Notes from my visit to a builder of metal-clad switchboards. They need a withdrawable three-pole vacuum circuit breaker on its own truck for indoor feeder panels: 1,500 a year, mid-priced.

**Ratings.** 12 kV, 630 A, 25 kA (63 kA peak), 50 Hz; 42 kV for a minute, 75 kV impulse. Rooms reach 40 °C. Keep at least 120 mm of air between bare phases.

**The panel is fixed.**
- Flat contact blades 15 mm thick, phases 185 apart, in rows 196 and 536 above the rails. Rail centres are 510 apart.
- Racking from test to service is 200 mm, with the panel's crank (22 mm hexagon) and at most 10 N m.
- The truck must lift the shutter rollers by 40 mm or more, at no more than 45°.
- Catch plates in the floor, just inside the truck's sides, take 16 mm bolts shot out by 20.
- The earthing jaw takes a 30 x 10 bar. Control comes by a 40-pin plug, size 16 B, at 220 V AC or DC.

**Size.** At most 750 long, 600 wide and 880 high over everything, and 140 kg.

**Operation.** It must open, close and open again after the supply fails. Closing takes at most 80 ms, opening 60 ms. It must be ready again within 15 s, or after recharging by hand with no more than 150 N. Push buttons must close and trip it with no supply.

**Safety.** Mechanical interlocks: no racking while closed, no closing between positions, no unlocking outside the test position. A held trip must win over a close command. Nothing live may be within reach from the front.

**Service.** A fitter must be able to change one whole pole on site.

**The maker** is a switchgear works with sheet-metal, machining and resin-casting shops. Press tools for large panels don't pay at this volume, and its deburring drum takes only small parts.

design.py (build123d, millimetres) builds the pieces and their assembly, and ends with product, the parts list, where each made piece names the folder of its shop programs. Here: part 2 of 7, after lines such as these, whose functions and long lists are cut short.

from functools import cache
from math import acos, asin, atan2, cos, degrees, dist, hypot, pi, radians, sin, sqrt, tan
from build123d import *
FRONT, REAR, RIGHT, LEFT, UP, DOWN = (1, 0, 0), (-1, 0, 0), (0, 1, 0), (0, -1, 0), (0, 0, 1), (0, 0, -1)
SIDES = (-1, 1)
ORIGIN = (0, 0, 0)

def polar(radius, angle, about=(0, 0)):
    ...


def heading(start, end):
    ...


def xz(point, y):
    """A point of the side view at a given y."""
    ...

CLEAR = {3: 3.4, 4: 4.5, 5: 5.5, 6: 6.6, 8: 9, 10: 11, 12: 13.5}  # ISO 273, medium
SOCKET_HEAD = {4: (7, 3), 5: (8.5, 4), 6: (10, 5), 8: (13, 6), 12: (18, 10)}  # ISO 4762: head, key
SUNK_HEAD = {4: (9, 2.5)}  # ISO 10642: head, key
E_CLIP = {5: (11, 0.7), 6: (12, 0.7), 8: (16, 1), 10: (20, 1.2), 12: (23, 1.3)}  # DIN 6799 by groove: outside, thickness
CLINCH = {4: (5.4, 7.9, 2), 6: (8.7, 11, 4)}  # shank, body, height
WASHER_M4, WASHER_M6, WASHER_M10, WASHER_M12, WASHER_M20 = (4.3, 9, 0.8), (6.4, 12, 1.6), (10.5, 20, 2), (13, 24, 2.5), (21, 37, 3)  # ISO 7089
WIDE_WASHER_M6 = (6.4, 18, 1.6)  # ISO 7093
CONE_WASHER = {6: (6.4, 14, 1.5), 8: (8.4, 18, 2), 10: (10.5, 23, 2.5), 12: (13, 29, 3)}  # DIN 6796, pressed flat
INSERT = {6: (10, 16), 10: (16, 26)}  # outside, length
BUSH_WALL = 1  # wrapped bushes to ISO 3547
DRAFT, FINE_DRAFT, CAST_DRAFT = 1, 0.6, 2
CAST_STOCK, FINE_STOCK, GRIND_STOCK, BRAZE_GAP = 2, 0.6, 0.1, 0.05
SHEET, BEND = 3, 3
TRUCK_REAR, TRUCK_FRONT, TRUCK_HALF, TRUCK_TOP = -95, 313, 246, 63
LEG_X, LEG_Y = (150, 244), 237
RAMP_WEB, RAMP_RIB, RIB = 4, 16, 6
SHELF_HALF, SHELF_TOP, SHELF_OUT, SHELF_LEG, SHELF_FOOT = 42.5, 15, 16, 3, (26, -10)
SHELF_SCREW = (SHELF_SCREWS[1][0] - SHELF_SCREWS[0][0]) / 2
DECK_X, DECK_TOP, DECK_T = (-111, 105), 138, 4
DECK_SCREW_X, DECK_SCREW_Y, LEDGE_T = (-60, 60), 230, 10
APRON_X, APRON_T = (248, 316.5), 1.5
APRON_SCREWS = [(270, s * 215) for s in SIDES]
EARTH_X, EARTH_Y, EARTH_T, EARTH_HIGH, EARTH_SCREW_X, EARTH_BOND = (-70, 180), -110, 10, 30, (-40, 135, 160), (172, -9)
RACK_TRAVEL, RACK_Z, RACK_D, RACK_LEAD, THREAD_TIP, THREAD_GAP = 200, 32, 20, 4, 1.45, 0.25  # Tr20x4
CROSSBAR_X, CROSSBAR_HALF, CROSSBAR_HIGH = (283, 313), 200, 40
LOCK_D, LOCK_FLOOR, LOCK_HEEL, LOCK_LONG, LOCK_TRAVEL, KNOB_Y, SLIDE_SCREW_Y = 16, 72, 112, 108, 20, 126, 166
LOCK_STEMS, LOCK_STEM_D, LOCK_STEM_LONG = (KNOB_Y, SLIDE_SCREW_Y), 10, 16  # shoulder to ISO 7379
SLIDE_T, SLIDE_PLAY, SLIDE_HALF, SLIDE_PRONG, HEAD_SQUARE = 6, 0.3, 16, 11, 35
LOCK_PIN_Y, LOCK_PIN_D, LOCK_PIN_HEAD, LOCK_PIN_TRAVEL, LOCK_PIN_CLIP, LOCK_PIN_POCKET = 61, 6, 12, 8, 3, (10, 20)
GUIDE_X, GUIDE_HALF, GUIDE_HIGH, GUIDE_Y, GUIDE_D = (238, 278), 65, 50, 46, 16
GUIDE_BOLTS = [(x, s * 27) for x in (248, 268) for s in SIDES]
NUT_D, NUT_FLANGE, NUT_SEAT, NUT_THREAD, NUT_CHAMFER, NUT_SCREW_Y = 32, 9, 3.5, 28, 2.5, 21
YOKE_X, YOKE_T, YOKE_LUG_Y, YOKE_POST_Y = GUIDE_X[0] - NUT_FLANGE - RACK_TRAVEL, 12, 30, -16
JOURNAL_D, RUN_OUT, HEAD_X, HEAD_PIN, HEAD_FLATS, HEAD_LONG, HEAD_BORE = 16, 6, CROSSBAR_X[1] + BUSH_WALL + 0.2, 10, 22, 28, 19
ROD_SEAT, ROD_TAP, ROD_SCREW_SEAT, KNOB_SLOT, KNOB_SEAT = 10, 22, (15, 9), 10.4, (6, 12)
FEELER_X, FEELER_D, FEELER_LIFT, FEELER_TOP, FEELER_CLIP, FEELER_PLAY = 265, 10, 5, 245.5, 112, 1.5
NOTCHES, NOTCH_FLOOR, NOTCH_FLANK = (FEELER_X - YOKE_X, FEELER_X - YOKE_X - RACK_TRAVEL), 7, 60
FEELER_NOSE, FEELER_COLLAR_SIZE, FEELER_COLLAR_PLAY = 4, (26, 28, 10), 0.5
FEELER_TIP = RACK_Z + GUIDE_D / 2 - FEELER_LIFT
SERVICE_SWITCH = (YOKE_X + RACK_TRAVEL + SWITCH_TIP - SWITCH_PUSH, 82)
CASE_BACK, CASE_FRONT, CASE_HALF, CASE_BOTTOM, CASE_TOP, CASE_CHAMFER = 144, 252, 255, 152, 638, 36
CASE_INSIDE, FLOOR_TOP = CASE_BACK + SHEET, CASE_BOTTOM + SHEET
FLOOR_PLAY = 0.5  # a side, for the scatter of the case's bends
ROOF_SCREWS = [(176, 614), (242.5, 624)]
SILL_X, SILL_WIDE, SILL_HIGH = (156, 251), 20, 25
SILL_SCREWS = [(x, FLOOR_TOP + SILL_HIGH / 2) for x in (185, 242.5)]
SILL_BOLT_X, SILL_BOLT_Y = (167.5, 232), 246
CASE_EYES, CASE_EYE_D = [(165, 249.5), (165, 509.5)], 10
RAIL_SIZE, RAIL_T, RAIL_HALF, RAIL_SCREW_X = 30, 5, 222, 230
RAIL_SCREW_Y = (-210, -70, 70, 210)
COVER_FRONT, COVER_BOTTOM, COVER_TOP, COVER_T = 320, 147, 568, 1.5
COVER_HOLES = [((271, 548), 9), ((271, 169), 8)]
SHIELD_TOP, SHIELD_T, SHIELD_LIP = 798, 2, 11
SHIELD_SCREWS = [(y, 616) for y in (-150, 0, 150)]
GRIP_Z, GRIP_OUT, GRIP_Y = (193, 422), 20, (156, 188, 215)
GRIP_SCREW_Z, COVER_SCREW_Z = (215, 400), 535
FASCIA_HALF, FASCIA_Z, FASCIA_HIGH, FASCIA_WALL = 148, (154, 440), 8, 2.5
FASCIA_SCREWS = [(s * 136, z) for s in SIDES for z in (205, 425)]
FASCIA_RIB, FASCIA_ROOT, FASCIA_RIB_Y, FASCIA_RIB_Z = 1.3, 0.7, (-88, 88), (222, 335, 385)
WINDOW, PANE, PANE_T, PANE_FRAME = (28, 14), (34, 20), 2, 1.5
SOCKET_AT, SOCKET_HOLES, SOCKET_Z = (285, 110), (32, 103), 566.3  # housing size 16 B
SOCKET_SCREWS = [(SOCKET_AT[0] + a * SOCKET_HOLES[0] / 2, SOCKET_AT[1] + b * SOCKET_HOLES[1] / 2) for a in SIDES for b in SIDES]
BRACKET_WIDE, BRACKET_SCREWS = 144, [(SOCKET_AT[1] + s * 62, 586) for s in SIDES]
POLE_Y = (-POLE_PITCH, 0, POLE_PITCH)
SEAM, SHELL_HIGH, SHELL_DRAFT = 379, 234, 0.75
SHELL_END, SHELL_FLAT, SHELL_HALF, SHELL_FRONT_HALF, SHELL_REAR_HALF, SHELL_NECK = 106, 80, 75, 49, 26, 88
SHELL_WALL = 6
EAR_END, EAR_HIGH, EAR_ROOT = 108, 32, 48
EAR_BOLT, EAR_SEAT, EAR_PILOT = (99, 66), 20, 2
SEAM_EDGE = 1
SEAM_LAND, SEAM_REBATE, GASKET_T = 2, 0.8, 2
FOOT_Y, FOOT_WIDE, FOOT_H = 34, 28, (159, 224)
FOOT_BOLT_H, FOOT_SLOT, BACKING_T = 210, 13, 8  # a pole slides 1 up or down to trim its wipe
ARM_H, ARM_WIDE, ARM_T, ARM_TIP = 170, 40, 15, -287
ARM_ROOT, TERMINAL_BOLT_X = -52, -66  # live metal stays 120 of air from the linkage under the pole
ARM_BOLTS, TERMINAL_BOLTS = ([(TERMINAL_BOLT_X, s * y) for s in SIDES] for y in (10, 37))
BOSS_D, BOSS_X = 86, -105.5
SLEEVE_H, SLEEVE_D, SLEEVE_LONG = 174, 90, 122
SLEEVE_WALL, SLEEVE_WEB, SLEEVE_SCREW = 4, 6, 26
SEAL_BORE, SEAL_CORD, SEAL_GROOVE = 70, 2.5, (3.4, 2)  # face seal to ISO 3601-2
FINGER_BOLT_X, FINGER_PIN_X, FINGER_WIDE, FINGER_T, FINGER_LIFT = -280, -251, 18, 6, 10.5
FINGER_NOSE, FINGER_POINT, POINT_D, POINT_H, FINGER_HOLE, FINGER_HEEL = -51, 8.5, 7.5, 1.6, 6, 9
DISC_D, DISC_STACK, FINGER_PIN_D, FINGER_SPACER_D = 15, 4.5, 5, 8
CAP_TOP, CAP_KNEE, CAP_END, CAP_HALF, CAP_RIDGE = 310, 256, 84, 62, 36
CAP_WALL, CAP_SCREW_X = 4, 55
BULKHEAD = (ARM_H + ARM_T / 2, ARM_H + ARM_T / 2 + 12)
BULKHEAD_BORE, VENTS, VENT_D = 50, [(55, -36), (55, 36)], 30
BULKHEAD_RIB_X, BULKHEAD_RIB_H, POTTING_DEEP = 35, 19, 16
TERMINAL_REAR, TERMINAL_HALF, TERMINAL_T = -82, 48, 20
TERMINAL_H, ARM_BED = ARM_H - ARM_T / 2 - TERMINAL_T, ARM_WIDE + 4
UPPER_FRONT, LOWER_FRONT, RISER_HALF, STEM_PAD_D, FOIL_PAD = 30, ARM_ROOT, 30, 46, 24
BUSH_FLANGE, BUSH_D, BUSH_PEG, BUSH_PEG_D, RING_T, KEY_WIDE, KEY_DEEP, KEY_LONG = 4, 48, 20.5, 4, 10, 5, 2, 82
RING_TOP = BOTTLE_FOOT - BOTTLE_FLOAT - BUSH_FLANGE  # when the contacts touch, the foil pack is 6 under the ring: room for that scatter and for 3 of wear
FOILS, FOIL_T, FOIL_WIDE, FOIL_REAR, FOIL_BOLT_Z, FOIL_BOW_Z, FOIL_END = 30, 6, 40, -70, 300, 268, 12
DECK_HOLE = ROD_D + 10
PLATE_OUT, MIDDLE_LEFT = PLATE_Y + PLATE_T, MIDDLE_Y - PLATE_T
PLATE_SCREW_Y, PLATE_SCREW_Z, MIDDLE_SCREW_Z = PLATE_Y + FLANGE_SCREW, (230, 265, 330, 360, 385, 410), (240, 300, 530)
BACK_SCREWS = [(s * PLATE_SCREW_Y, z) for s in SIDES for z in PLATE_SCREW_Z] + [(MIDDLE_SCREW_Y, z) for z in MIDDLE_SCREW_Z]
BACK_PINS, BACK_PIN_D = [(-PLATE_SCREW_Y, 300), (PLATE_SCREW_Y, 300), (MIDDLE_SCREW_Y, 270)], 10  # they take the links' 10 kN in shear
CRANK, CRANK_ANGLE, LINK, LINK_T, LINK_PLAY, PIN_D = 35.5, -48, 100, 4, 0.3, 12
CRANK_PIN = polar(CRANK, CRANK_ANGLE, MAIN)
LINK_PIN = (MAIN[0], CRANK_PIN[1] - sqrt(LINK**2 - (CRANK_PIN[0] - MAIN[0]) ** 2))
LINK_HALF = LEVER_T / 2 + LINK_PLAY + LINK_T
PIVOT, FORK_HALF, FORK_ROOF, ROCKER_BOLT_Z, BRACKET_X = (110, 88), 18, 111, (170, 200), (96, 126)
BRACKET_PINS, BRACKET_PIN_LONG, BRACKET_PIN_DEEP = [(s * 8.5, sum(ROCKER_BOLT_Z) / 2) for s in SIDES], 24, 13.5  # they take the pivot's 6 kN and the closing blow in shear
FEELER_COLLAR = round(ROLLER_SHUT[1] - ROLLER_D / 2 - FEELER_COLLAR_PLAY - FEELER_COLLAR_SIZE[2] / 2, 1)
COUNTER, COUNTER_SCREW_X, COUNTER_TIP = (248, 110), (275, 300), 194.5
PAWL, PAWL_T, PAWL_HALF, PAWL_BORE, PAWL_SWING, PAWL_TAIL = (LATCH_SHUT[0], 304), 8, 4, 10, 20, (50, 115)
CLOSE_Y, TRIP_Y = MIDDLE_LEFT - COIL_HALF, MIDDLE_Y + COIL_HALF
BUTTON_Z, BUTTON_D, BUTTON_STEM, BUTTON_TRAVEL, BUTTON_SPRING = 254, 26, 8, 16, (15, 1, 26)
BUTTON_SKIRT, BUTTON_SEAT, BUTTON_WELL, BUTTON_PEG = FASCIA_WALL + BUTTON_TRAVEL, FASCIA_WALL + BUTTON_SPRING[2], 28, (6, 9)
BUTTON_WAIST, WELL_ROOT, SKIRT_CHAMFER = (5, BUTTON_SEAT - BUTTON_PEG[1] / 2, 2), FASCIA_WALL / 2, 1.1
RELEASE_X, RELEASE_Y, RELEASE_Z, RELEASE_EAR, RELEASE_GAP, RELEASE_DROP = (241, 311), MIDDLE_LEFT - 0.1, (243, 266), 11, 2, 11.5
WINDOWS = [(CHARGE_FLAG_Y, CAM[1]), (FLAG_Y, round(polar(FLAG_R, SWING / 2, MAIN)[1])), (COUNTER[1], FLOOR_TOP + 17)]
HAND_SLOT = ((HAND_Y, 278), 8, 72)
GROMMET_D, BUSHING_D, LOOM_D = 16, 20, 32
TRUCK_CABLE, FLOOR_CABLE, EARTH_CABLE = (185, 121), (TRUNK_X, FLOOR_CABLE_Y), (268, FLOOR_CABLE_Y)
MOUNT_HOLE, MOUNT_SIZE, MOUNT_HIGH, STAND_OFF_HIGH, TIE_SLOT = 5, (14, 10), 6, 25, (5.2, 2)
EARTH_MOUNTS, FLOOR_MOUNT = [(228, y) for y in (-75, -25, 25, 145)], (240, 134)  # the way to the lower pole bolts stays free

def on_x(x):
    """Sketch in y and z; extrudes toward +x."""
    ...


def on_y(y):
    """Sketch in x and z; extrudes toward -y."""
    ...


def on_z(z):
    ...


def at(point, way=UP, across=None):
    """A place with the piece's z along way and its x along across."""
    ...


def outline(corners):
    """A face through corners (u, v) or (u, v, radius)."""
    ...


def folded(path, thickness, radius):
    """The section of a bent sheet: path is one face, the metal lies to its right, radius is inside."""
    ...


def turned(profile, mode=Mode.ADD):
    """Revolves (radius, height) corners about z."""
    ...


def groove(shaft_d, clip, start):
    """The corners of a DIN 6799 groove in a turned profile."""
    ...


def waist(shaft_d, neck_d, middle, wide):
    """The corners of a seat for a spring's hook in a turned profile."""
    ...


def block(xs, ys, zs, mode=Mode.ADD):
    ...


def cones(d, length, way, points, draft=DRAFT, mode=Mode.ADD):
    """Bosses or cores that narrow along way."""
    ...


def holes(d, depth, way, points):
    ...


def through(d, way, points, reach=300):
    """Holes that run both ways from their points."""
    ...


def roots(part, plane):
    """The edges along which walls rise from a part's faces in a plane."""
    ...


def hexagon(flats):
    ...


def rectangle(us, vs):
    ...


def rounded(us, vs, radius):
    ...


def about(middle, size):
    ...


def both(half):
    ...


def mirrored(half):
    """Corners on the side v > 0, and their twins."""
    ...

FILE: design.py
def make_shelf():
    """Runs under a rail of the panel and keeps the truck from tipping."""
    half, foot = SHELF_FOOT
    with BuildPart() as shelf:
        extrude(on_z(SHELF_TOP) * outline([(-SHELF_HALF, 0), (SHELF_HALF, 0), (SHELF_HALF, -SHELF_OUT, 3), (-SHELF_HALF, -SHELF_OUT, 3)]), -RIB)
        side = [(half, foot, 3), (half, SHELF_TOP - RIB, 3.5), (SHELF_HALF, SHELF_TOP - RIB), (SHELF_HALF, SHELF_TOP)]  # round root
        extrude(on_y(0) * outline([(s * x, *rest) for s in SIDES for x, *rest in side[::s]]), SHELF_LEG)
        through(CLEAR[6], RIGHT, [(x, 0, 0) for x in both(SHELF_SCREW)])
    return shelf.part


def make_deck():
    """Insulating barrier between poles and truck."""
    with BuildPart() as deck:
        extrude(rounded(DECK_X, both(LEG_Y - 0.3), 1), DECK_T)
        through(DECK_HOLE, UP, [(0, y, 0) for y in POLE_Y])
        through(CLEAR[4], UP, [(x, y, 0) for x in DECK_SCREW_X for y in both(DECK_SCREW_Y)])
    return deck.part


def make_apron():
    rear, front = APRON_X
    with BuildPart() as apron:
        bottom, top = TRUCK_TOP + 2 * APRON_T, COVER_BOTTOM + 3
        extrude(on_z(bottom + 1) * folded([(rear, LEG_Y), (front, LEG_Y), (front, -LEG_Y), (rear, -LEG_Y)], APRON_T, APRON_T), top - bottom - 1)
        extrude(Plane.XZ * folded([(front, top), (front, TRUCK_TOP), (front - 27, TRUCK_TOP)], APRON_T, APRON_T), LEG_Y - 8, both=True)
        for x, y in APRON_SCREWS:
            extrude(on_z(TRUCK_TOP) * rounded((x - 12, front - 20), about(y, 24), 3), APRON_T)
        through(4, RIGHT, [(305, 0, 114)])
        holes(CLINCH[6][0], APRON_T, UP, [(*point, TRUCK_TOP) for point in APRON_SCREWS])
    return apron.part


def make_earth_bar():
    # copper 30 x 10 that slides into the panel's earthing jaw
    rear, front = EARTH_X
    with BuildPart() as bar:
        extrude(outline(mirrored([(rear, 2), (rear + 12, EARTH_T / 2), (front, EARTH_T / 2)])), -EARTH_HIGH)
        through(6, RIGHT, [xz(EARTH_BOND, 0)])
        holes(6, 16, DOWN, [(x, 0, 0) for x in EARTH_SCREW_X])
    return bar.part


# ================================================================ racking gear
def make_crossbar():
    half = (CROSSBAR_X[1] - CROSSBAR_X[0]) / 2
    with BuildPart() as bar:
        Box(2 * half, 2 * CROSSBAR_HALF, CROSSBAR_HIGH)
        through(JOURNAL_D + 2 * BUSH_WALL, FRONT, [ORIGIN])
        through(CLEAR[8], FRONT, [(0, y, 0) for y in both(GUIDE_Y)])
        holes(GUIDE_D, ROD_SEAT, FRONT, [(-half, y, 0) for y in both(GUIDE_Y)])
        holes(*ROD_SCREW_SEAT, REAR, [(half, y, 0) for y in both(GUIDE_Y)])
        for s in SIDES:
            holes(LOCK_D, CROSSBAR_HALF, (0, s, 0), [(0, s * LOCK_FLOOR, 0)])
        through(LOCK_PIN_D + 0.2, FRONT, [(0, y, 0) for y in both(LOCK_PIN_Y)])
        holes(*LOCK_PIN_POCKET, FRONT, [(-half, y, 0) for y in both(LOCK_PIN_Y)])
        with BuildSketch(Plane.YZ):
            with Locations(*[(y, 0) for stem in LOCK_STEMS for y in both(stem - LOCK_TRAVEL / 2)]):
                SlotOverall(LOCK_TRAVEL + LOCK_STEM_D, KNOB_SLOT)
        extrude(amount=half, mode=Mode.SUBTRACT)
    return bar.part


def make_locking_bolt():
    """Shoots 20 into a catch plate on the panel's floor, which stands between the crossbar's end and the truck's skirt."""
    r = LOCK_D / 2 - 0.05
    with BuildPart() as bolt:
        turned([(0, 0), (r - 0.5, 0), (r, 0.5), (r, LOCK_LONG - 5), (r - 3, LOCK_LONG), (0, LOCK_LONG)])
        for y in LOCK_STEMS:
            block((KNOB_SEAT[0], LOCK_D), both(r), about(y - LOCK_HEEL, KNOB_SEAT[1]), Mode.SUBTRACT)
            through(8, FRONT, [(0, 0, y - LOCK_HEEL)])
    return bolt.part


def make_lock_knob():
    r = LOCK_STEM_D / 2
    with BuildPart() as knob:
        turned([(0, -11), (3.2, -11), (4, -10.2), (4, -2), (3.1, -2), (3.1, 0), (r, 0), (r, LOCK_STEM_LONG), (10, LOCK_STEM_LONG, 1), (10, 34, 4), (0, 34)])
    return knob.part


def make_lock_slide():
    """Moves with a locking bolt. Unless that is home, its fork grips the lead screw's square; outside the test position the lock pin's head fills its keyhole."""
    tip, jaw, end = LOCK_TRAVEL + 0.5, HEAD_SQUARE / 2 + 0.5, SLIDE_SCREW_Y + 14
    root, back = jaw + LOCK_TRAVEL + 0.5, jaw + SLIDE_PRONG
    with BuildPart() as slide:
        with BuildSketch():
            add(outline(mirrored([(root, jaw, 1), (tip + 3, jaw), (tip, jaw + 2), (tip, back, 2), (root + SLIDE_PRONG, back, 10), (LOCK_PIN_Y + LOCK_TRAVEL, SLIDE_HALF, 10), (end, SLIDE_HALF, 6)])))
            with Locations((LOCK_PIN_Y, 0)):
                Circle(LOCK_PIN_HEAD / 2 + 0.5, mode=Mode.SUBTRACT)
            with Locations((LOCK_PIN_Y + LOCK_TRAVEL / 2, 0)):
                SlotCenterToCenter(LOCK_TRAVEL, LOCK_PIN_D + 1, mode=Mode.SUBTRACT)
            with Locations(*[(y, 0) for y in LOCK_STEMS]):
                Circle(LOCK_STEM_D / 2 + 0.1, mode=Mode.SUBTRACT)
        extrude(amount=SLIDE_T)
    return slide.part


def make_lock_pin():
    """In test position the guide block pushes its tip, at z = 0, and its head stands clear of the lock slide."""
    r, under = LOCK_PIN_D / 2, CROSSBAR_X[1] + LOCK_PIN_TRAVEL - GUIDE_X[1]
    with BuildPart() as pin:
        turned([(0, 0), (r, 0, 0.5), *groove(LOCK_PIN_D, 5, LOCK_PIN_CLIP), (r, under), (LOCK_PIN_HEAD / 2, under, 0.5), (LOCK_PIN_HEAD / 2, under + SLIDE_T, 1), (0, under + SLIDE_T)])
    return pin.part


def make_guide_rod():
    """Its two greased notches let the interlock rod down in test and in service position; their steep flanks pass a quarter of the racking force up that rod."""
    length, r = CROSSBAR_X[0] + ROD_SEAT - YOKE_X, GUIDE_D / 2 - 0.03
    floor, ramp = GUIDE_D / 2 - FEELER_LIFT, FEELER_LIFT / tan(radians(NOTCH_FLANK))
    with BuildPart() as rod:
        turned([(0, 0), (r - 0.5, 0), (r, 0.5), (r, length - 0.5), (r - 0.5, length), (0, length)])
        holes(8, ROD_TAP, UP, [ORIGIN, (0, 0, length - ROD_TAP)])
        for low, high in (about(z, NOTCH_FLOOR) for z in NOTCHES):
            notch = outline([(floor, low), (floor, high), (GUIDE_D / 2, high + ramp), (GUIDE_D / 2, low - ramp)])
            extrude(Plane.YZ * notch, GUIDE_D, both=True, mode=Mode.SUBTRACT)
    return rod.part


def make_rod_yoke():
    """Stops the nut in service position, with 9 kN when the crank is forced to 25 N m."""
    with BuildPart() as yoke:
        extrude(rounded((-GUIDE_Y - YOKE_T, SERVICE_SWITCH[1] + 10), both(18), 4), YOKE_T)
        through(6, UP, [(y, 0, 0) for y in (YOKE_LUG_Y, YOKE_POST_Y)])
        through(CLEAR[8], UP, [(y, 0, 0) for y in both(GUIDE_Y)])
    return yoke.part


def make_guide_block():
    top = TRUCK_TOP - SHEET
    with BuildPart() as guide:
        block(GUIDE_X, both(GUIDE_HALF), (top - GUIDE_HIGH, top))
        through(NUT_D, FRONT, [(0, 0, RACK_Z)])
        through(GUIDE_D, FRONT, [(0, y, RACK_Z) for y in both(GUIDE_Y)])
        holes(8, 16, DOWN, [(*point, top) for point in GUIDE_BOLTS])
        holes(5, 12, FRONT, [(GUIDE_X[0], y, RACK_Z) for y in both(NUT_SCREW_Y)])
        holes(FEELER_D + 0.1, top - RACK_Z, DOWN, [(FEELER_X, -GUIDE_Y, top)])
    return guide.part


def trapezoid_groove(floor, start, turns):
    """Cuts Tr20x4 to ISO 2904, right-handed: a groove with its floor at this radius, outside or inside the pitch circle."""
    pitch_r = (RACK_D - RACK_LEAD / 2) / 2
    mouth = 2 * pitch_r - floor
    half = THREAD_TIP / 2 + abs(mouth - floor) * tan(radians(15))
    section = Plane.XZ * outline(mirrored([(floor, THREAD_TIP / 2), (mouth, half)]))
    turn = Solid.sweep(section, Edge.make_helix(RACK_LEAD, RACK_LEAD, pitch_r), is_frenet=True)
    for first in (0, 1):
        add([Pos(0, 0, start + k * RACK_LEAD) * turn for k in range(first, turns, 2)], mode=Mode.SUBTRACT, clean=False)


def make_racking_nut(threaded=True):
    """Both ends of the thread are chamfered past its root."""
    length, r = GUIDE_X[1] - GUIDE_X[0], NUT_D / 2 - 0.02
    minor, relief, start = (RACK_D - RACK_LEAD) / 2, RACK_D / 2 + 1, length - NUT_THREAD
    with BuildPart() as nut:
        bore = [(minor + NUT_CHAMFER, length), (minor, length - NUT_CHAMFER), (minor, start), (relief, start + minor - relief), (relief, -NUT_FLANGE)]
        turned([(27, -NUT_FLANGE), (27, 0), (r, 0), (r, length - 1), (r - 1, length), *bore])
        through(CLEAR[5], UP, [(x, 0, 0) for x in both(NUT_SCREW_Y)])
        holes(9, NUT_FLANGE, DOWN, [(x, 0, -NUT_SEAT) for x in both(NUT_SCREW_Y)])
        if threaded:
            trapezoid_groove(RACK_D / 2 + THREAD_GAP, start - 1.5 * RACK_LEAD, NUT_THREAD // RACK_LEAD + 2)
    return nut.part


def make_lead_screw(threaded=True):
    """Both ends of the thread are chamfered past its root."""
    tail, collar, end = -RACK_TRAVEL - NUT_THREAD - 2, CROSSBAR_X[0] - BUSH_WALL - GUIDE_X[1], HEAD_X + HEAD_BORE - 1 - GUIDE_X[1]
    r, root, journal = RACK_D / 2, (RACK_D - RACK_LEAD) / 2 - 2 * THREAD_GAP, JOURNAL_D / 2 - 0.03
    with BuildPart() as screw:
        turned([(0, tail), (root, tail), (r, tail + r - root), (r, root - r - RUN_OUT), (root, -RUN_OUT), (root, 0), (14, 0), (14, collar), (journal, collar), (journal, end - 1), (journal - 1, end), (0, end)])
        through(5, RIGHT, [(0, 0, HEAD_X + HEAD_PIN - GUIDE_X[1])])
        if threaded:
            trapezoid_groove(root + THREAD_GAP, tail - RACK_LEAD / 2, (-tail - RUN_OUT) // RACK_LEAD + 1)
    return screw.part


def make_drive_head():
    """Hexagon of 22 for the racking crank, on a square for the lock slides that is the screw's front thrust collar too; it is pinned square with the truck in test position."""
    with BuildPart() as head:
        extrude(hexagon(HEAD_FLATS), HEAD_LONG)
        turned([(0, 0), (HEAD_FLATS, 0), (HEAD_FLATS, HEAD_LONG - 12), (HEAD_FLATS - 12, HEAD_LONG), (0, HEAD_LONG)], Mode.INTERSECT)
        block(both(HEAD_SQUARE / 2), both(HEAD_SQUARE / 2), (0, SLIDE_T))
        holes(JOURNAL_D, HEAD_BORE, UP, [ORIGIN])
        through(5, RIGHT, [(0, 0, HEAD_PIN)])
    return head.part


def make_interlock_rod():
    """Its chisel nose lies flat on a notch's flank."""
    r, top, nose = FEELER_D / 2, FEELER_TOP - FEELER_TIP, FEELER_NOSE / 2
    with BuildPart() as rod:
        turned([(0, 0), (r, 0), *groove(FEELER_D, 8, FEELER_CLIP - FEELER_TIP), (r, top - 0.3), (r - 0.3, top), (0, top)])
        for s in SIDES:
            flank = outline([(s * nose, 0), (s * FEELER_D, 0), (s * FEELER_D, (FEELER_D - nose) * tan(radians(NOTCH_FLANK)))])
            extrude(Plane.XZ * flank, FEELER_D, both=True, mode=Mode.SUBTRACT)
        through(4, FRONT, [(0, 0, FEELER_COLLAR - FEELER_TIP)])
    return rod.part


def make_interlock_collar():
    """Lies 1.4 under the cam roller when the breaker is latched, so that the rod can't leave its notch; it runs along the middle partition and keeps the nose square."""
    (long, wide, high), face = FEELER_COLLAR_SIZE, MIDDLE_LEFT + GUIDE_Y - FEELER_COLLAR_PLAY
    with BuildPart() as collar:
        block(both(long / 2), (face - wide, face), both(high / 2))
        through(FEELER_D + 0.1, UP, [ORIGIN])
        through(4, FRONT, [ORIGIN])
    return collar.part


# ================================================================ case and covers
def make_case():
    knee = CASE_TOP - CASE_CHAMFER
    with BuildPart() as case:
        section = folded([(CASE_FRONT, -CASE_HALF), (CASE_BACK, -CASE_HALF), (CASE_BACK, CASE_HALF), (CASE_FRONT, CASE_HALF)], SHEET, BEND)
        extrude(on_z(CASE_BOTTOM) * section, knee - CASE_BOTTOM)
        start = SHEET + BEND + 1
        gable = outline([(CASE_BACK + start, knee), (CASE_BACK + start, knee + start), (CASE_BACK + CASE_CHAMFER, CASE_TOP), (CASE_FRONT, CASE_TOP), (CASE_FRONT, knee)])
        for y in (SHEET - CASE_HALF, CASE_HALF):
            extrude(on_y(y) * gable, SHEET)
        through(CLEAR[8], RIGHT, [xz(point, 0) for point in ROOF_SCREWS + SILL_SCREWS])
        through(CASE_EYE_D, RIGHT, [xz(point, 0) for point in CASE_EYES])
        holes(CLEAR[6], SHEET, FRONT, [(CASE_BACK, *point) for point in BACK_SCREWS])
        holes(BACK_PIN_D, SHEET, FRONT, [(CASE_BACK, *point) for point in BACK_PINS + [(y + v, z) for y in POLE_Y for v, z in BRACKET_PINS]])
        with BuildSketch(on_x(CASE_BACK)):
            with Locations(*[(y + v, SEAM + h) for y in POLE_Y for v in both(FOOT_Y) for h in both(FOOT_BOLT_H)]):
                SlotOverall(FOOT_SLOT, CLEAR[10], rotation=90)
        extrude(amount=SHEET, mode=Mode.SUBTRACT)
        holes(CLEAR[8], SHEET, FRONT, [(CASE_BACK, y, z) for y in POLE_Y for z in ROCKER_BOLT_Z])
    return case.part


def make_roof(sunk=True):
    inside, knee, tab = CASE_HALF - SHEET, CASE_BACK + CASE_CHAMFER, CASE_TOP - SHEET - BEND
    with BuildPart() as roof:
        section = folded([(CASE_BACK + 2.5, CASE_TOP - CASE_CHAMFER + 2.5), (knee, CASE_TOP), (CASE_FRONT, CASE_TOP)], SHEET, BEND)
        extrude(Plane.XZ * section, inside - 0.3, both=True)
        for s in SIDES:
            block((knee + 4, CASE_FRONT), (s * inside, s * (inside - 8)), (tab, CASE_TOP), Mode.SUBTRACT)
        bottom = CASE_TOP - CASE_CHAMFER
        extrude(on_x(knee + 7) * folded([(-inside, bottom), (-inside, CASE_TOP), (inside, CASE_TOP), (inside, bottom)], SHEET, BEND), CASE_FRONT - knee - 7)
        ear = outline([(knee + 7, bottom), (knee + 7, tab - 2), (knee - 2, tab - 2), (knee - 16, tab - 16), (knee - 16, bottom)])
        for y in (SHEET - inside, inside):
            extrude(on_y(y) * ear, SHEET)
        through(CLEAR[8], RIGHT, [xz(point, 0) for point in ROOF_SCREWS])
        rail = [(RAIL_SCREW_X, y, CASE_TOP) for y in RAIL_SCREW_Y]
        holes(CLEAR[4], SHEET, DOWN, rail)
        if sunk:
            cones(SUNK_HEAD[4][0], SHEET, DOWN, rail, 45, Mode.SUBTRACT)
    return roof.part


def make_floor():
    """Shuts case and cover from below."""
    rear, half = CASE_INSIDE + 0.3, CASE_HALF - SHEET - FLOOR_PLAY
    with BuildPart() as floor:
        with BuildSketch():
            add(rounded((rear, TRUCK_FRONT), both(half), 4))
            with Locations(*[((CRANK_PIN[0] + LINK_PIN[0]) / 2, y + v) for y in POLE_Y for v in both(LINK_HALF - LINK_T / 2)]):
                SlotOverall(56, LINK_T + 3, mode=Mode.SUBTRACT)  # for the links, too narrow for a finger
        extrude(amount=SHEET)
        through(CLEAR[6], UP, [(x, y, 0) for x in SILL_BOLT_X for y in both(SILL_BOLT_Y)])
        through(CLEAR[4], UP, [(x, COUNTER[1], 0) for x in COUNTER_SCREW_X])
        through(FEELER_D + 0.5, UP, [(FEELER_X, -GUIDE_Y, 0)])
        through(GROMMET_D, UP, [(*FLOOR_CABLE, 0), (*EARTH_CABLE, 0)])
        through(MOUNT_HOLE, UP, [(*FLOOR_MOUNT, 0)])
    return floor.part


def make_sill():
    # bar in the case's lower corner that joins side, floor and leg
    with BuildPart() as sill:
        block(SILL_X, (0, SILL_WIDE), both(SILL_HIGH / 2))
        through(8, RIGHT, [(x, 0, 0) for x, _ in SILL_SCREWS])
        through(6, UP, [(x, CASE_HALF - SHEET - SILL_BOLT_Y, 0) for x in SILL_BOLT_X])
    return sill.part


def make_shield_rail():
    # angle under the roof's front edge
    with BuildPart() as rail:
        section = outline([(0, 0), (-RAIL_SIZE, 0), (-RAIL_SIZE, -RAIL_T), (-RAIL_T, -RAIL_T), (-RAIL_T, -RAIL_SIZE), (0, -RAIL_SIZE)])
        extrude(Plane.XZ * section, RAIL_HALF, both=True)
        holes(4, RAIL_T, DOWN, [(RAIL_SCREW_X - CASE_FRONT, y, 0) for y in RAIL_SCREW_Y])
        holes(6, RAIL_T, REAR, [(0, y, z - CASE_TOP + SHEET) for y, z in SHIELD_SCREWS])
    return rail.part


def make_shield():
    front = CASE_FRONT + SHIELD_T
    with BuildPart() as shield:
        extrude(Plane.XZ * folded([(front - SHIELD_LIP, SHIELD_TOP), (front, SHIELD_TOP), (front, COVER_TOP + 0.3)], SHIELD_T, SHIELD_T), CASE_HALF, both=True)
        fillet(shield.edges().filter_by(Axis.Z).group_by(Axis.X)[0], 3)
        holes(CLEAR[6], SHIELD_T, REAR, [(front, *point) for point in SHIELD_SCREWS + BRACKET_SCREWS])
    return shield.part

def make_cover():
    bend = 2 * COVER_T
    flat = (CASE_FRONT, COVER_FRONT - bend - 1)
    with BuildPart() as cover:
        sides = folded([(CASE_FRONT, CASE_HALF), (COVER_FRONT, CASE_HALF), (COVER_FRONT, -CASE_HALF), (CASE_FRONT, -CASE_HALF)], COVER_T, COVER_T)
        extrude(on_z(COVER_BOTTOM) * sides, COVER_TOP - bend - 1 - COVER_BOTTOM)
        top = folded([(CASE_FRONT, COVER_TOP), (COVER_FRONT, COVER_TOP), (COVER_FRONT, COVER_BOTTOM)], COVER_T, COVER_T)
        extrude(Plane.XZ * top, CASE_HALF - bend - 1, both=True)
        # the flanges close the corners but for a relief
        block(flat, both(CASE_HALF - COVER_T - 0.3), (COVER_TOP - COVER_T, COVER_TOP))
        for s in SIDES:
            block(flat, (s * CASE_HALF, s * (CASE_HALF - COVER_T)), (COVER_BOTTOM, COVER_TOP))
        for point, d in COVER_HOLES:
            through(d, RIGHT, [xz(point, 0)])
        block((CASE_FRONT, SOCKET_AT[0] + 23), about(SOCKET_AT[1], 116), (COVER_TOP - COVER_T, COVER_TOP), Mode.SUBTRACT)  # for the socket
        block((CASE_FRONT, CASE_FRONT + SHIELD_T), about(SOCKET_AT[1], BRACKET_WIDE + 2), (COVER_TOP - COVER_T, COVER_TOP), Mode.SUBTRACT)
        with BuildSketch(on_x(COVER_FRONT)):  # openings behind the fascia
            with Locations(*WINDOWS):
                RectangleRounded(*PANE, 2)
            with Locations(HAND_SLOT[0]):
                SlotOverall(HAND_SLOT[2], HAND_SLOT[1], rotation=90)
            with Locations((CLOSE_Y, BUTTON_Z), (TRIP_Y, BUTTON_Z)):
                Circle(8)
            with Locations(*FASCIA_SCREWS):
                Circle(CLINCH[4][0] / 2)
            with Locations(*[(y, z) for y in both(PLATE_SCREW_Y) for z in (*GRIP_SCREW_Z, COVER_SCREW_Z)]):
                Circle(CLEAR[6] / 2)
        extrude(amount=-COVER_T, mode=Mode.SUBTRACT)
    return cover.part


def make_grip():
    """Z strip by which the breaker is pushed and pulled."""
    inner, web, edge = GRIP_Y
    half = (GRIP_Z[1] - GRIP_Z[0]) / 2
    with BuildPart() as grip:
        extrude(folded([(0, inner), (0, web), (GRIP_OUT - SHEET, web), (GRIP_OUT - SHEET, edge)], SHEET, BEND), half, both=True)
        fillet(grip.edges().filter_by(Axis.X).group_by(Axis.Y)[-1], 8)
        holes(CLEAR[6], SHEET, FRONT, [(0, PLATE_SCREW_Y, z - sum(GRIP_Z) / 2) for z in GRIP_SCREW_Z])
    return grip.part


def make_fascia():
    # control panel with two button wells, three windows, the hand lever's slot and a field for the rating plate
    wall, buttons = FASCIA_WALL, [(CLOSE_Y, BUTTON_Z), (TRIP_Y, BUTTON_Z)]
    under, inner_y, inner_z = FASCIA_HIGH - wall, both(FASCIA_HALF - wall), (FASCIA_Z[0] + wall, FASCIA_Z[1] - wall)
    with BuildPart() as fascia:
        extrude(rounded(both(FASCIA_HALF), FASCIA_Z, 10), FASCIA_HIGH, taper=2 * DRAFT)
        fillet(fascia.edges().group_by(Axis.Z)[-1], 1.5 * wall)
        with BuildSketch() as pockets:  # the ribs stand between them
            add(rounded(inner_y, inner_z, 10 - wall))
            corners = pockets.vertices()
            for us, vs in [(about(y, FASCIA_RIB), FASCIA_Z) for y in FASCIA_RIB_Y] + [(both(FASCIA_HALF), about(z, FASCIA_RIB)) for z in FASCIA_RIB_Z]:
                add(rectangle(us, vs), mode=Mode.SUBTRACT)
            fillet(pockets.vertices() - corners, 1)
        extrude(amount=under, taper=DRAFT, mode=Mode.SUBTRACT)
        fillet(fascia.edges(Select.LAST).group_by(Axis.Z)[-1], FASCIA_ROOT)
        for y, z in WINDOWS:  # a frame locates each pane
            frame, seat = (rounded(about(y, PANE[0] + extra), about(z, PANE[1] + extra), 2 + extra / 2) for extra in (2 * (FASCIA_ROOT + PANE_FRAME), 2 * FASCIA_ROOT))
            extrude(on_z(under) * frame, -PANE_T)
            fillet(fascia.edges(Select.LAST).group_by(Axis.Z)[-1], FASCIA_ROOT)
            extrude(on_z(under) * seat, -PANE_T, mode=Mode.SUBTRACT)
            fillet(fascia.edges(Select.LAST).group_by(Axis.Z)[-1], FASCIA_ROOT)
            extrude(on_z(FASCIA_HIGH) * -rounded(about(y, WINDOW[0] + 1), about(z, WINDOW[1] + 1), 2), wall, taper=10, mode=Mode.SUBTRACT)
        cones(BUTTON_D + 6, BUTTON_WELL - under, UP, [(*point, under) for point in buttons])
        fillet(fascia.edges(Select.LAST).group_by(Axis.Z)[0], FASCIA_ROOT)
        for d, points in ((BUTTON_D + 6, buttons), (8.5, FASCIA_SCREWS)):
            cones(d, under, DOWN, [(*point, under) for point in points])
            fillet(fascia.edges(Select.LAST).group_by(Axis.Z)[-1], FASCIA_ROOT)
        cones(BUTTON_D + 0.4, BUTTON_WELL, UP, [(*point, wall) for point in buttons], -DRAFT, Mode.SUBTRACT)
        fillet(roots(fascia, on_z(wall)), WELL_ROOT)
        for d, points in ((BUTTON_STEM + 0.3, buttons), (CLEAR[4], FASCIA_SCREWS)):
            cones(d, FASCIA_HIGH, UP, [(*point, 0) for point in points], -DRAFT, Mode.SUBTRACT)
        (y, z), wide, long = HAND_SLOT
        extrude(on_z(FASCIA_HIGH) * -rounded(about(y, wide), about(z, long), 3.5), wall, taper=2 * DRAFT, mode=Mode.SUBTRACT)
        extrude(on_z(FASCIA_HIGH) * -rounded(both(60), (350, 420), 3), 0.5, taper=10, mode=Mode.SUBTRACT)
    return fascia.part


def make_pane():
    with BuildPart() as pane:
        extrude(rounded(both(PANE[0] / 2), both(PANE[1] / 2), 2), PANE_T)
    return pane.part


def button_stem(tip, nose, grooved=True):
    # z = 0 is the cover's face
    r, peg, shoulder = BUTTON_STEM / 2, BUTTON_PEG[0] / 2, BUTTON_SEAT - BUTTON_PEG[1]
    with BuildPart() as stem:
        turned([(0, tip), (r, tip, nose), *groove(BUTTON_STEM, 6, -E_CLIP[6][1]) * grooved, (r, shoulder), (peg, shoulder), *waist(2 * peg, *BUTTON_WAIST),
                (peg, BUTTON_SEAT, 0.8), (0, BUTTON_SEAT)])
    return stem.part


def make_button_stem(grooved=True):
    return button_stem(PAWL[0] + PAWL_HALF - COVER_FRONT, BUTTON_STEM / 2 - 0.5, grooved)  # pushes the trip pawl aside


def make_close_stem():
    return button_stem(RELEASE_X[1] + RELEASE_GAP - COVER_FRONT, 1)  # pushes the release bar


def make_button():
    # moulded over its stem; the skirt stops on the well's floor
    rim, boss, mouth, top = BUTTON_D / 2, BUTTON_PEG[0] / 2 + 2, BUTTON_SEAT - BUTTON_PEG[1], BUTTON_SEAT + FASCIA_WALL
    stem = make_button_stem()
    with BuildPart() as button:
        turned([(0, mouth), (boss - 0.2, mouth), (boss, BUTTON_SEAT, 0.6), (rim - 2.5, BUTTON_SEAT, 1), (rim - 2.3, BUTTON_SKIRT), (rim - SKIRT_CHAMFER, BUTTON_SKIRT),
                (rim, BUTTON_SKIRT + SKIRT_CHAMFER), (rim - 0.2, top, 3), (0, top)])
        add(stem, mode=Mode.SUBTRACT)
    return button.part


def make_socket_bracket():
    # hangs on the shield, so that the cover comes off with the wiring in place
    with BuildPart() as bracket:
        section = folded([(CASE_FRONT, BRACKET_SCREWS[0][1] + 12), (CASE_FRONT, SOCKET_Z), (SOCKET_AT[0] + 27, SOCKET_Z)], SHIELD_T, SHIELD_T)
        extrude(on_y(SOCKET_AT[1]) * section, BRACKET_WIDE / 2, both=True)
        extrude(on_z(SOCKET_Z) * rounded(about(SOCKET_AT[0], 35), about(SOCKET_AT[1], 82), 3), -SHIELD_T, mode=Mode.SUBTRACT)
        holes(CLINCH[4][0], SHIELD_T, DOWN, [(*point, SOCKET_Z) for point in SOCKET_SCREWS])
        holes(CLINCH[6][0], SHIELD_T, REAR, [(CASE_FRONT, *point) for point in BRACKET_SCREWS])
    return bracket.part


# ================================================================ poles
def shell_plan(inset, rear=SHELL_END):
    """The shell's eight-sided plan, inset from its outside at the seam and cut off at the rear."""
    slope = (SHELL_HALF - SHELL_REAR_HALF) / (SHELL_END - SHELL_FLAT)
    rear_mitre, front_mitre = tan(atan2(slope, 1) / 2), tan(radians(22.5))
    flat, end = SHELL_FLAT - inset * rear_mitre, rear - inset
    return outline(mirrored([(-end, SHELL_HALF - inset - (end - flat) * slope), (-flat, SHELL_HALF - inset),
                             (SHELL_FLAT - inset * front_mitre, SHELL_HALF - inset), (SHELL_END - inset, SHELL_FRONT_HALF - inset * front_mitre)]))


def insert_places():
    """Where a shell's M6 inserts lie: two in the seam, two for the sleeve, one for the cap."""
    return ([at((x, -EAR_BOLT[1], -EAR_PILOT), DOWN) for x in both(EAR_BOLT[0])]
            + [at((BOSS_X, 0, SLEEVE_H + h), REAR) for h in both(SLEEVE_SCREW)] + [at((CAP_SCREW_X, 0, BULKHEAD[1]))])


def foot_places():
    return [at((CASE_BACK, y, FOOT_BOLT_H), FRONT) for y in both(FOOT_Y)]


def make_seam_gasket():
    # squeezed by a fifth between the shells, so that no spark finds a way through the seam
    with BuildPart() as gasket:
        with BuildSketch():
            add(shell_plan(SEAM_LAND + 0.5))
            add(shell_plan(SHELL_WALL + 1), mode=Mode.SUBTRACT)
        extrude(amount=GASKET_T)
    return gasket.part


def screw_window(grow=0):
    """The bulkhead's opening over the arm's two screws, facing the seam."""
    return on_z(BULKHEAD[1]) * -rounded(about(ARM_BOLTS[0][0], 23 + 2 * grow), both(21.5 + grow), 10 + grow)


def make_window_plug():
    # shuts the lower bulkhead's window and dams the potting
    head, grip = BULKHEAD[0] + CONE_WASHER[8][2] + 8, 6
    with BuildPart() as plug:
        extrude(screw_window(0.2), BULKHEAD[1] - head + grip, taper=DRAFT)
        extrude(-screw_window(2), 2.5, taper=5 * DRAFT)
        cones(SOCKET_HEAD[8][0] - 0.2, grip + 0.5, UP, [(*point, head - grip) for point in ARM_BOLTS], mode=Mode.SUBTRACT)
    return plug.part


@cache
def make_pole_shell():
    """Half a pole housing, with z = 0 at the seam. The lower half is the same moulding turned over."""
    lean = SHELL_HIGH * tan(radians(SHELL_DRAFT))
    with BuildPart() as foot:
        extrude(on_x(SHELL_END - 10) * rectangle(both(FOOT_WIDE / 2), FOOT_H), CASE_BACK - SHELL_END + 10, taper=SHELL_DRAFT)
        fillet(foot.edges(), 3)
    with BuildPart() as shell:
        extrude(rectangle(both(EAR_END), both(SHELL_HALF)), EAR_ROOT, taper=SHELL_DRAFT)
        for s in SIDES:
            shoulder = outline([(s * SHELL_FLAT, EAR_ROOT), (s * EAR_END, EAR_HIGH), (s * EAR_END, EAR_ROOT)])
            extrude(Plane.XZ * shoulder, SHELL_HALF, both=True, mode=Mode.SUBTRACT)
        extrude(shell_plan(0), SHELL_HIGH, taper=SHELL_DRAFT)
        neck = outline([(-SHELL_END, SLEEVE_H - 16), (-SHELL_NECK, SLEEVE_H + 2), (-SHELL_NECK, SHELL_HIGH), (-SHELL_END, SHELL_HIGH)])
        slope = outline([(SHELL_FLAT, SHELL_HIGH), (SHELL_END, FOOT_H[1]), (SHELL_END, SHELL_HIGH)])  # the rim runs down into the feet
        for corner in (neck, slope):
            extrude(Plane.XZ * corner, SHELL_HALF, both=True, mode=Mode.SUBTRACT)
        chamfer(shell.faces().sort_by(Axis.Z)[0].outer_wire().edges(), SEAM_EDGE)
        with Locations(*[(0, y, 0) for y in both(FOOT_Y)]):
            add(foot.part)
        # a room from each end, and the bulkhead between them
        extrude(shell_plan(SHELL_WALL), BULKHEAD[0], taper=SHELL_DRAFT, mode=Mode.SUBTRACT)
        extrude(on_z(SHELL_HIGH) * -shell_plan(lean + 5, SHELL_NECK + lean), SHELL_HIGH - BULKHEAD[1], taper=SHELL_DRAFT, mode=Mode.SUBTRACT)
        cones(BOSS_D, TERMINAL_REAR - 2 - BOSS_X, FRONT, [(BOSS_X, 0, SLEEVE_H)], -SHELL_DRAFT)
        # ribs lead the contact force from the bulkhead into the walls, and gussets into the feet
        for x in both(BULKHEAD_RIB_X):
            rib = [(x + s * half, *rest) for s in SIDES for half, *rest in [(RIB / 2 + 0.5, BULKHEAD[1]), (RIB / 2, BULKHEAD[1] + BULKHEAD_RIB_H, 2)][::-s]]
            extrude(Plane.XZ * outline(rib), SHELL_HALF - SHELL_WALL, both=True)
        gusset = outline([(74, BULKHEAD[1]), (SHELL_END - SHELL_WALL, BULKHEAD[1]), (SHELL_END - SHELL_WALL, FOOT_H[1])])
        for y in both(FOOT_Y):
            web = extrude(on_z(BULKHEAD[1]) * rectangle((0, SHELL_END), about(y, RIB + 1)), FOOT_H[1] - BULKHEAD[1], taper=DRAFT, mode=Mode.PRIVATE)
            add(web & extrude(on_y(y) * gusset, RIB, both=True, mode=Mode.PRIVATE))
        extrude(shell_plan(SEAM_LAND), SEAM_REBATE, taper=5 * DRAFT, mode=Mode.SUBTRACT)  # for the gasket
        block((BOSS_X, TERMINAL_REAR), both(ARM_WIDE / 2 + 0.3), (BULKHEAD[0] - ARM_T - 0.4, BULKHEAD[0]), Mode.SUBTRACT)
        with BuildSketch(on_z(BULKHEAD[0])):
            Circle(BULKHEAD_BORE / 2)
            with Locations(*TERMINAL_BOLTS):
                Circle(CLEAR[8] / 2)
        extrude(amount=BULKHEAD[1] - BULKHEAD[0], mode=Mode.SUBTRACT)
        cones(VENT_D, BULKHEAD[1] - BULKHEAD[0], DOWN, [(*point, BULKHEAD[1]) for point in VENTS], mode=Mode.SUBTRACT)
        extrude(screw_window(), BULKHEAD[1] - BULKHEAD[0], taper=DRAFT, mode=Mode.SUBTRACT)
        for d, start, depth in ((CLEAR[6], 0, EAR_SEAT), (WASHER_M6[1] + 0.5, EAR_SEAT, EAR_ROOT), (INSERT[6][0] + 0.2, 0, EAR_PILOT + 0.5)):
            holes(d, depth, UP, [(x, EAR_BOLT[1], start) for x in both(EAR_BOLT[0])])
        for size, places in ((6, insert_places()), (10, foot_places())):
            with Locations(*places):
                add(make_insert(size, bored=False), mode=Mode.SUBTRACT)
    return shell.part


def make_potting():
    # poured into the primed room behind the lower bulkhead's rib, with the pole upside down; 6 of it lie over the live screw heads
    (_, washer_d, washer_t), seats = CONE_WASHER[8], [(*point, BULKHEAD[1]) for point in TERMINAL_BOLTS]
    walls = [make_pole_shell(), make_window_plug()]
    with BuildPart() as potting:
        block((1 - SHELL_NECK, -BULKHEAD_RIB_X), both(SHELL_HALF - SHELL_WALL), (BULKHEAD[1], BULKHEAD[1] + POTTING_DEEP))
        add(walls, mode=Mode.SUBTRACT)
        add(potting.solids().sort_by(SortBy.VOLUME)[-1], mode=Mode.REPLACE)
        holes(washer_d, washer_t, UP, seats)
        holes(SOCKET_HEAD[8][0], washer_t + 8, UP, seats)
    return potting.part


def gable(half):
    """A section across y from the corners of its right half."""
    return Plane.YZ * outline([(s * y, *rest) for s in SIDES for y, *rest in half[::s]])


def hood(inset):
    """The cap's body from the bulkhead up, with draft; inset gives the room inside."""
    foot, grow = BULKHEAD[1], (CAP_KNEE - BULKHEAD[1]) * tan(radians(SHELL_DRAFT)) - inset
    with BuildPart() as body:
        extrude(on_z(foot) * rectangle(both(CAP_END + grow), both(CAP_END)), CAP_TOP - foot, taper=SHELL_DRAFT)
        section = gable([(CAP_HALF + grow, foot), (CAP_HALF - inset, CAP_KNEE - inset / 4, 3), (CAP_RIDGE - 0.6 * inset, CAP_TOP - inset, 2)])
        extrude(section, SHELL_END, both=True, mode=Mode.INTERSECT)
    return body.part


def make_pole_cap():
    """Hood over the upper terminal, with heights from the seam; warm air leaves in front of it."""
    foot, rim = BULKHEAD[1], SHELL_HALF - SHELL_HIGH * tan(radians(SHELL_DRAFT))
    well = WIDE_WASHER_M6[1] + 1
    with BuildPart() as cap:
        # the rear skirt lies on the shell's rim
        skirt = outline(mirrored([(-SHELL_NECK, 52), (-SHELL_FLAT + 2, rim - 1), (-SHELL_FLAT + 7, rim - 1), (-SHELL_FLAT + 2, CAP_HALF - 4)]))
        extrude(on_z(SHELL_HIGH) * skirt, CAP_KNEE - SHELL_HIGH, taper=SHELL_DRAFT)
        extrude(gable([(rim, SHELL_HIGH), (rim, SHELL_HIGH + 1), (CAP_HALF - 4, CAP_KNEE)]), SHELL_END, both=True, mode=Mode.INTERSECT)
        add(hood(0))
        add(hood(CAP_WALL), mode=Mode.SUBTRACT)
        extrude(Plane.XZ * rounded((-CAP_END - 13, -CAP_END + 3), (CAP_TOP - 25, CAP_TOP - 12), 1.5), 10, both=True)
        extrude(Plane.XZ * rounded((CAP_END - 3, CAP_END + 4), (CAP_TOP - 34, CAP_TOP - 26), 1.5), 10, both=True)
        for s in SIDES:  # only the side walls reach down to the bulkhead, astride its ribs
            end = [(s * 69, foot), (s * 70, SHELL_HIGH), (s * SHELL_END, SHELL_HIGH), (s * SHELL_END, foot)]
            notch = [(s * BULKHEAD_RIB_X + u, *rest) for u, *rest in ((-5, foot), (-4, foot + BULKHEAD_RIB_H + 1, 2), (4, foot + BULKHEAD_RIB_H + 1, 2), (5, foot))]
            for corners in (end, notch):
                extrude(Plane.XZ * outline(corners), SHELL_HALF, both=True, mode=Mode.SUBTRACT)
        cones(well + 2 * CAP_WALL, CAP_TOP - foot, UP, [(CAP_SCREW_X, 0, foot)], -SHELL_DRAFT)  # well for the screw
        cones(well, CAP_TOP - foot, UP, [(CAP_SCREW_X, 0, foot + SLEEVE_WEB)], -SHELL_DRAFT, Mode.SUBTRACT)
        holes(CLEAR[6], SLEEVE_WEB, UP, [(CAP_SCREW_X, 0, foot)])
    return cap.part


def make_sleeve():
    r = SLEEVE_D / 2
    with BuildPart() as sleeve:
        turned([(0, 0), (r, 0, 1), (r, SLEEVE_LONG, 2.5), (r - SLEEVE_WALL, SLEEVE_LONG, 1), (r - SLEEVE_WALL - 1.5, SLEEVE_WEB, 3), (0, SLEEVE_WEB)])
        block(both(ARM_WIDE / 2 + 0.3), about(SLEEVE_H - ARM_H, ARM_T + 0.6), (0, SLEEVE_WEB), Mode.SUBTRACT)
        holes(CLEAR[6], SLEEVE_WEB, UP, [(0, v, 0) for v in both(SLEEVE_SCREW)])
        # an O-ring keeps a spark out of the joint with the shell
        revolve(Plane.XZ * rectangle(about((SEAL_BORE + SEAL_CORD) / 2, SEAL_GROOVE[0]), (0, SEAL_GROOVE[1])), Axis.Z, mode=Mode.SUBTRACT)
    return sleeve.part


def make_contact_arm():
    half = ARM_WIDE / 2
    with BuildPart() as bar:
        extrude(on_x(ARM_TIP) * rounded(both(half), both(ARM_T / 2), 1), ARM_ROOT - ARM_TIP)
        extrude(outline(mirrored([(ARM_TIP, half - 7), (ARM_TIP + 7, half), (ARM_ROOT, half)])), ARM_T, both=True, mode=Mode.INTERSECT)
        through(FINGER_SPACER_D, UP, [(FINGER_BOLT_X, 0, 0)])
        through(FINGER_PIN_D, UP, [(FINGER_PIN_X, 0, 0)])
        through(CLEAR[8], UP, [(*point, 0) for point in ARM_BOLTS])
    return bar.part


def make_finger():
    """Bears with its heel on the arm and with its embossed point on the panel's 15 mm blade; x = 0 at the bolt, z = 0 mid arm."""
    face, heel = ARM_T / 2, FINGER_PIN_X - FINGER_BOLT_X
    knee, nose = (-29, face - 0.5), (FINGER_NOSE, face + 1.2)
    point, down = polar(FINGER_POINT, heading(nose, knee), nose), heading(nose, knee) - 90
    with BuildPart() as finger:
        path = [(heel + FINGER_HEEL, face), (heel - 8, face), (heel - 18, FINGER_LIFT), (-16, FINGER_LIFT), knee, nose]
        extrude(Plane.XZ * folded(path, FINGER_T, FINGER_T), FINGER_WIDE / 2, both=True)
        for end, radius in ((0, 8), (-1, 3)):
            fillet(finger.edges().filter_by(lambda edge: abs(edge.length - FINGER_T) < 1e-6).group_by(Axis.X)[end], radius)
        for back, mode in ((0, Mode.ADD), (FINGER_T, Mode.SUBTRACT)):
            cones(POINT_D + 2 * POINT_H, POINT_H, xz(polar(1, down), 0), [xz(polar(-back, down, point), 0)], 45, mode)
        through(FINGER_HOLE, UP, [ORIGIN, (heel, 0, 0)])
        block((heel, heel + FINGER_HEEL), both(FINGER_HOLE / 2), (0, face + FINGER_T), Mode.SUBTRACT)  # forks round the pin
    return finger.part


def make_finger_spacer():
    # keeps the sprung fingers apart until the blade is in
    return make_ring(5.3, FINGER_SPACER_D - 0.1, 2 * FINGER_LIFT)


# ================================================================ inside the poles
def arm_bed():
    """Machined on both terminals: the faces that bear on the bulkhead, the bed for the arm, and four M8. Heights count from the seam."""
    xs = (TERMINAL_REAR - 1, UPPER_FRONT)
    block(xs, both(TERMINAL_HALF), (BULKHEAD[0], BULKHEAD[1]), Mode.SUBTRACT)
    block(xs, both(ARM_BED / 2), (TERMINAL_H + TERMINAL_T, BULKHEAD[0]), Mode.SUBTRACT)
    holes(8, TERMINAL_T + ARM_T, UP, [(*point, TERMINAL_H) for point in ARM_BOLTS + TERMINAL_BOLTS])


def upper_terminal_casting():
    parting, bed, top = TERMINAL_H + TERMINAL_T / 2, TERMINAL_H + TERMINAL_T + CAST_STOCK, BULKHEAD[0] + CAST_STOCK
    plan = on_z(parting) * rounded((TERMINAL_REAR, UPPER_FRONT), both(TERMINAL_HALF), 10)
    with BuildPart() as casting:
        extrude(plan, top - parting, taper=CAST_DRAFT)
        extrude(-plan, TERMINAL_T / 2 - 1, taper=CAST_DRAFT)
        fillet(casting.edges().group_by(Axis.Z)[0] + casting.edges().group_by(Axis.Z)[-1], 4)
        extrude(gable([(ARM_BED / 2 + 1, bed, 3), (ARM_BED / 2 + 2, top)]), -TERMINAL_REAR, both=True, mode=Mode.SUBTRACT)
        cones(STEM_PAD_D, CAST_STOCK + 1, DOWN, [(0, 0, TERMINAL_H + 1)], 45)
    return casting.part


def make_upper_terminal():
    with BuildPart() as terminal:
        add(upper_terminal_casting())
        arm_bed()
        holes(STEM_PAD_D, CAST_STOCK, DOWN, [(0, 0, TERMINAL_H)])
        through(CLEAR[12], UP, [ORIGIN])
    return terminal.part


def lower_terminal_casting():
    """Parted at y = 0."""
    top, under, web = SEAM - RING_TOP - CAST_STOCK, SEAM - RING_TOP + RING_T, FOIL_REAR - 1
    pad = [(x, SEAM - FOIL_BOLT_Z + s * half, 5) for s in SIDES for x, half in [(FOIL_REAR + CAST_STOCK, FOIL_PAD / 2), (web, FOIL_PAD / 2 + 5)][::s]]
    riser = [(TERMINAL_REAR, top, 12), (RISER_HALF, top, 5), (RISER_HALF, under, 5), (web, under, 6), *pad, (web, TERMINAL_H + 20, 4.5), (TERMINAL_REAR, TERMINAL_H + 20, 4.5)]
    foot = rounded((TERMINAL_REAR - 1, LOWER_FRONT), (TERMINAL_H, BULKHEAD[0] + CAST_STOCK + 1), 5)
    with BuildPart() as casting:
        for side, half in ((outline(riser), RISER_HALF), (foot, TERMINAL_HALF)):
            with BuildPart() as limb:
                extrude(Plane.XZ * side, half, taper=CAST_DRAFT)
                fillet(limb.edges().group_by(Axis.Y)[0], 3)
                mirror(about=Plane.XZ)
        fillet(casting.edges().filter_by_position(Axis.X, web - 1, web).filter_by_position(Axis.Z, TERMINAL_H, TERMINAL_H + 1), 2)
    return casting.part
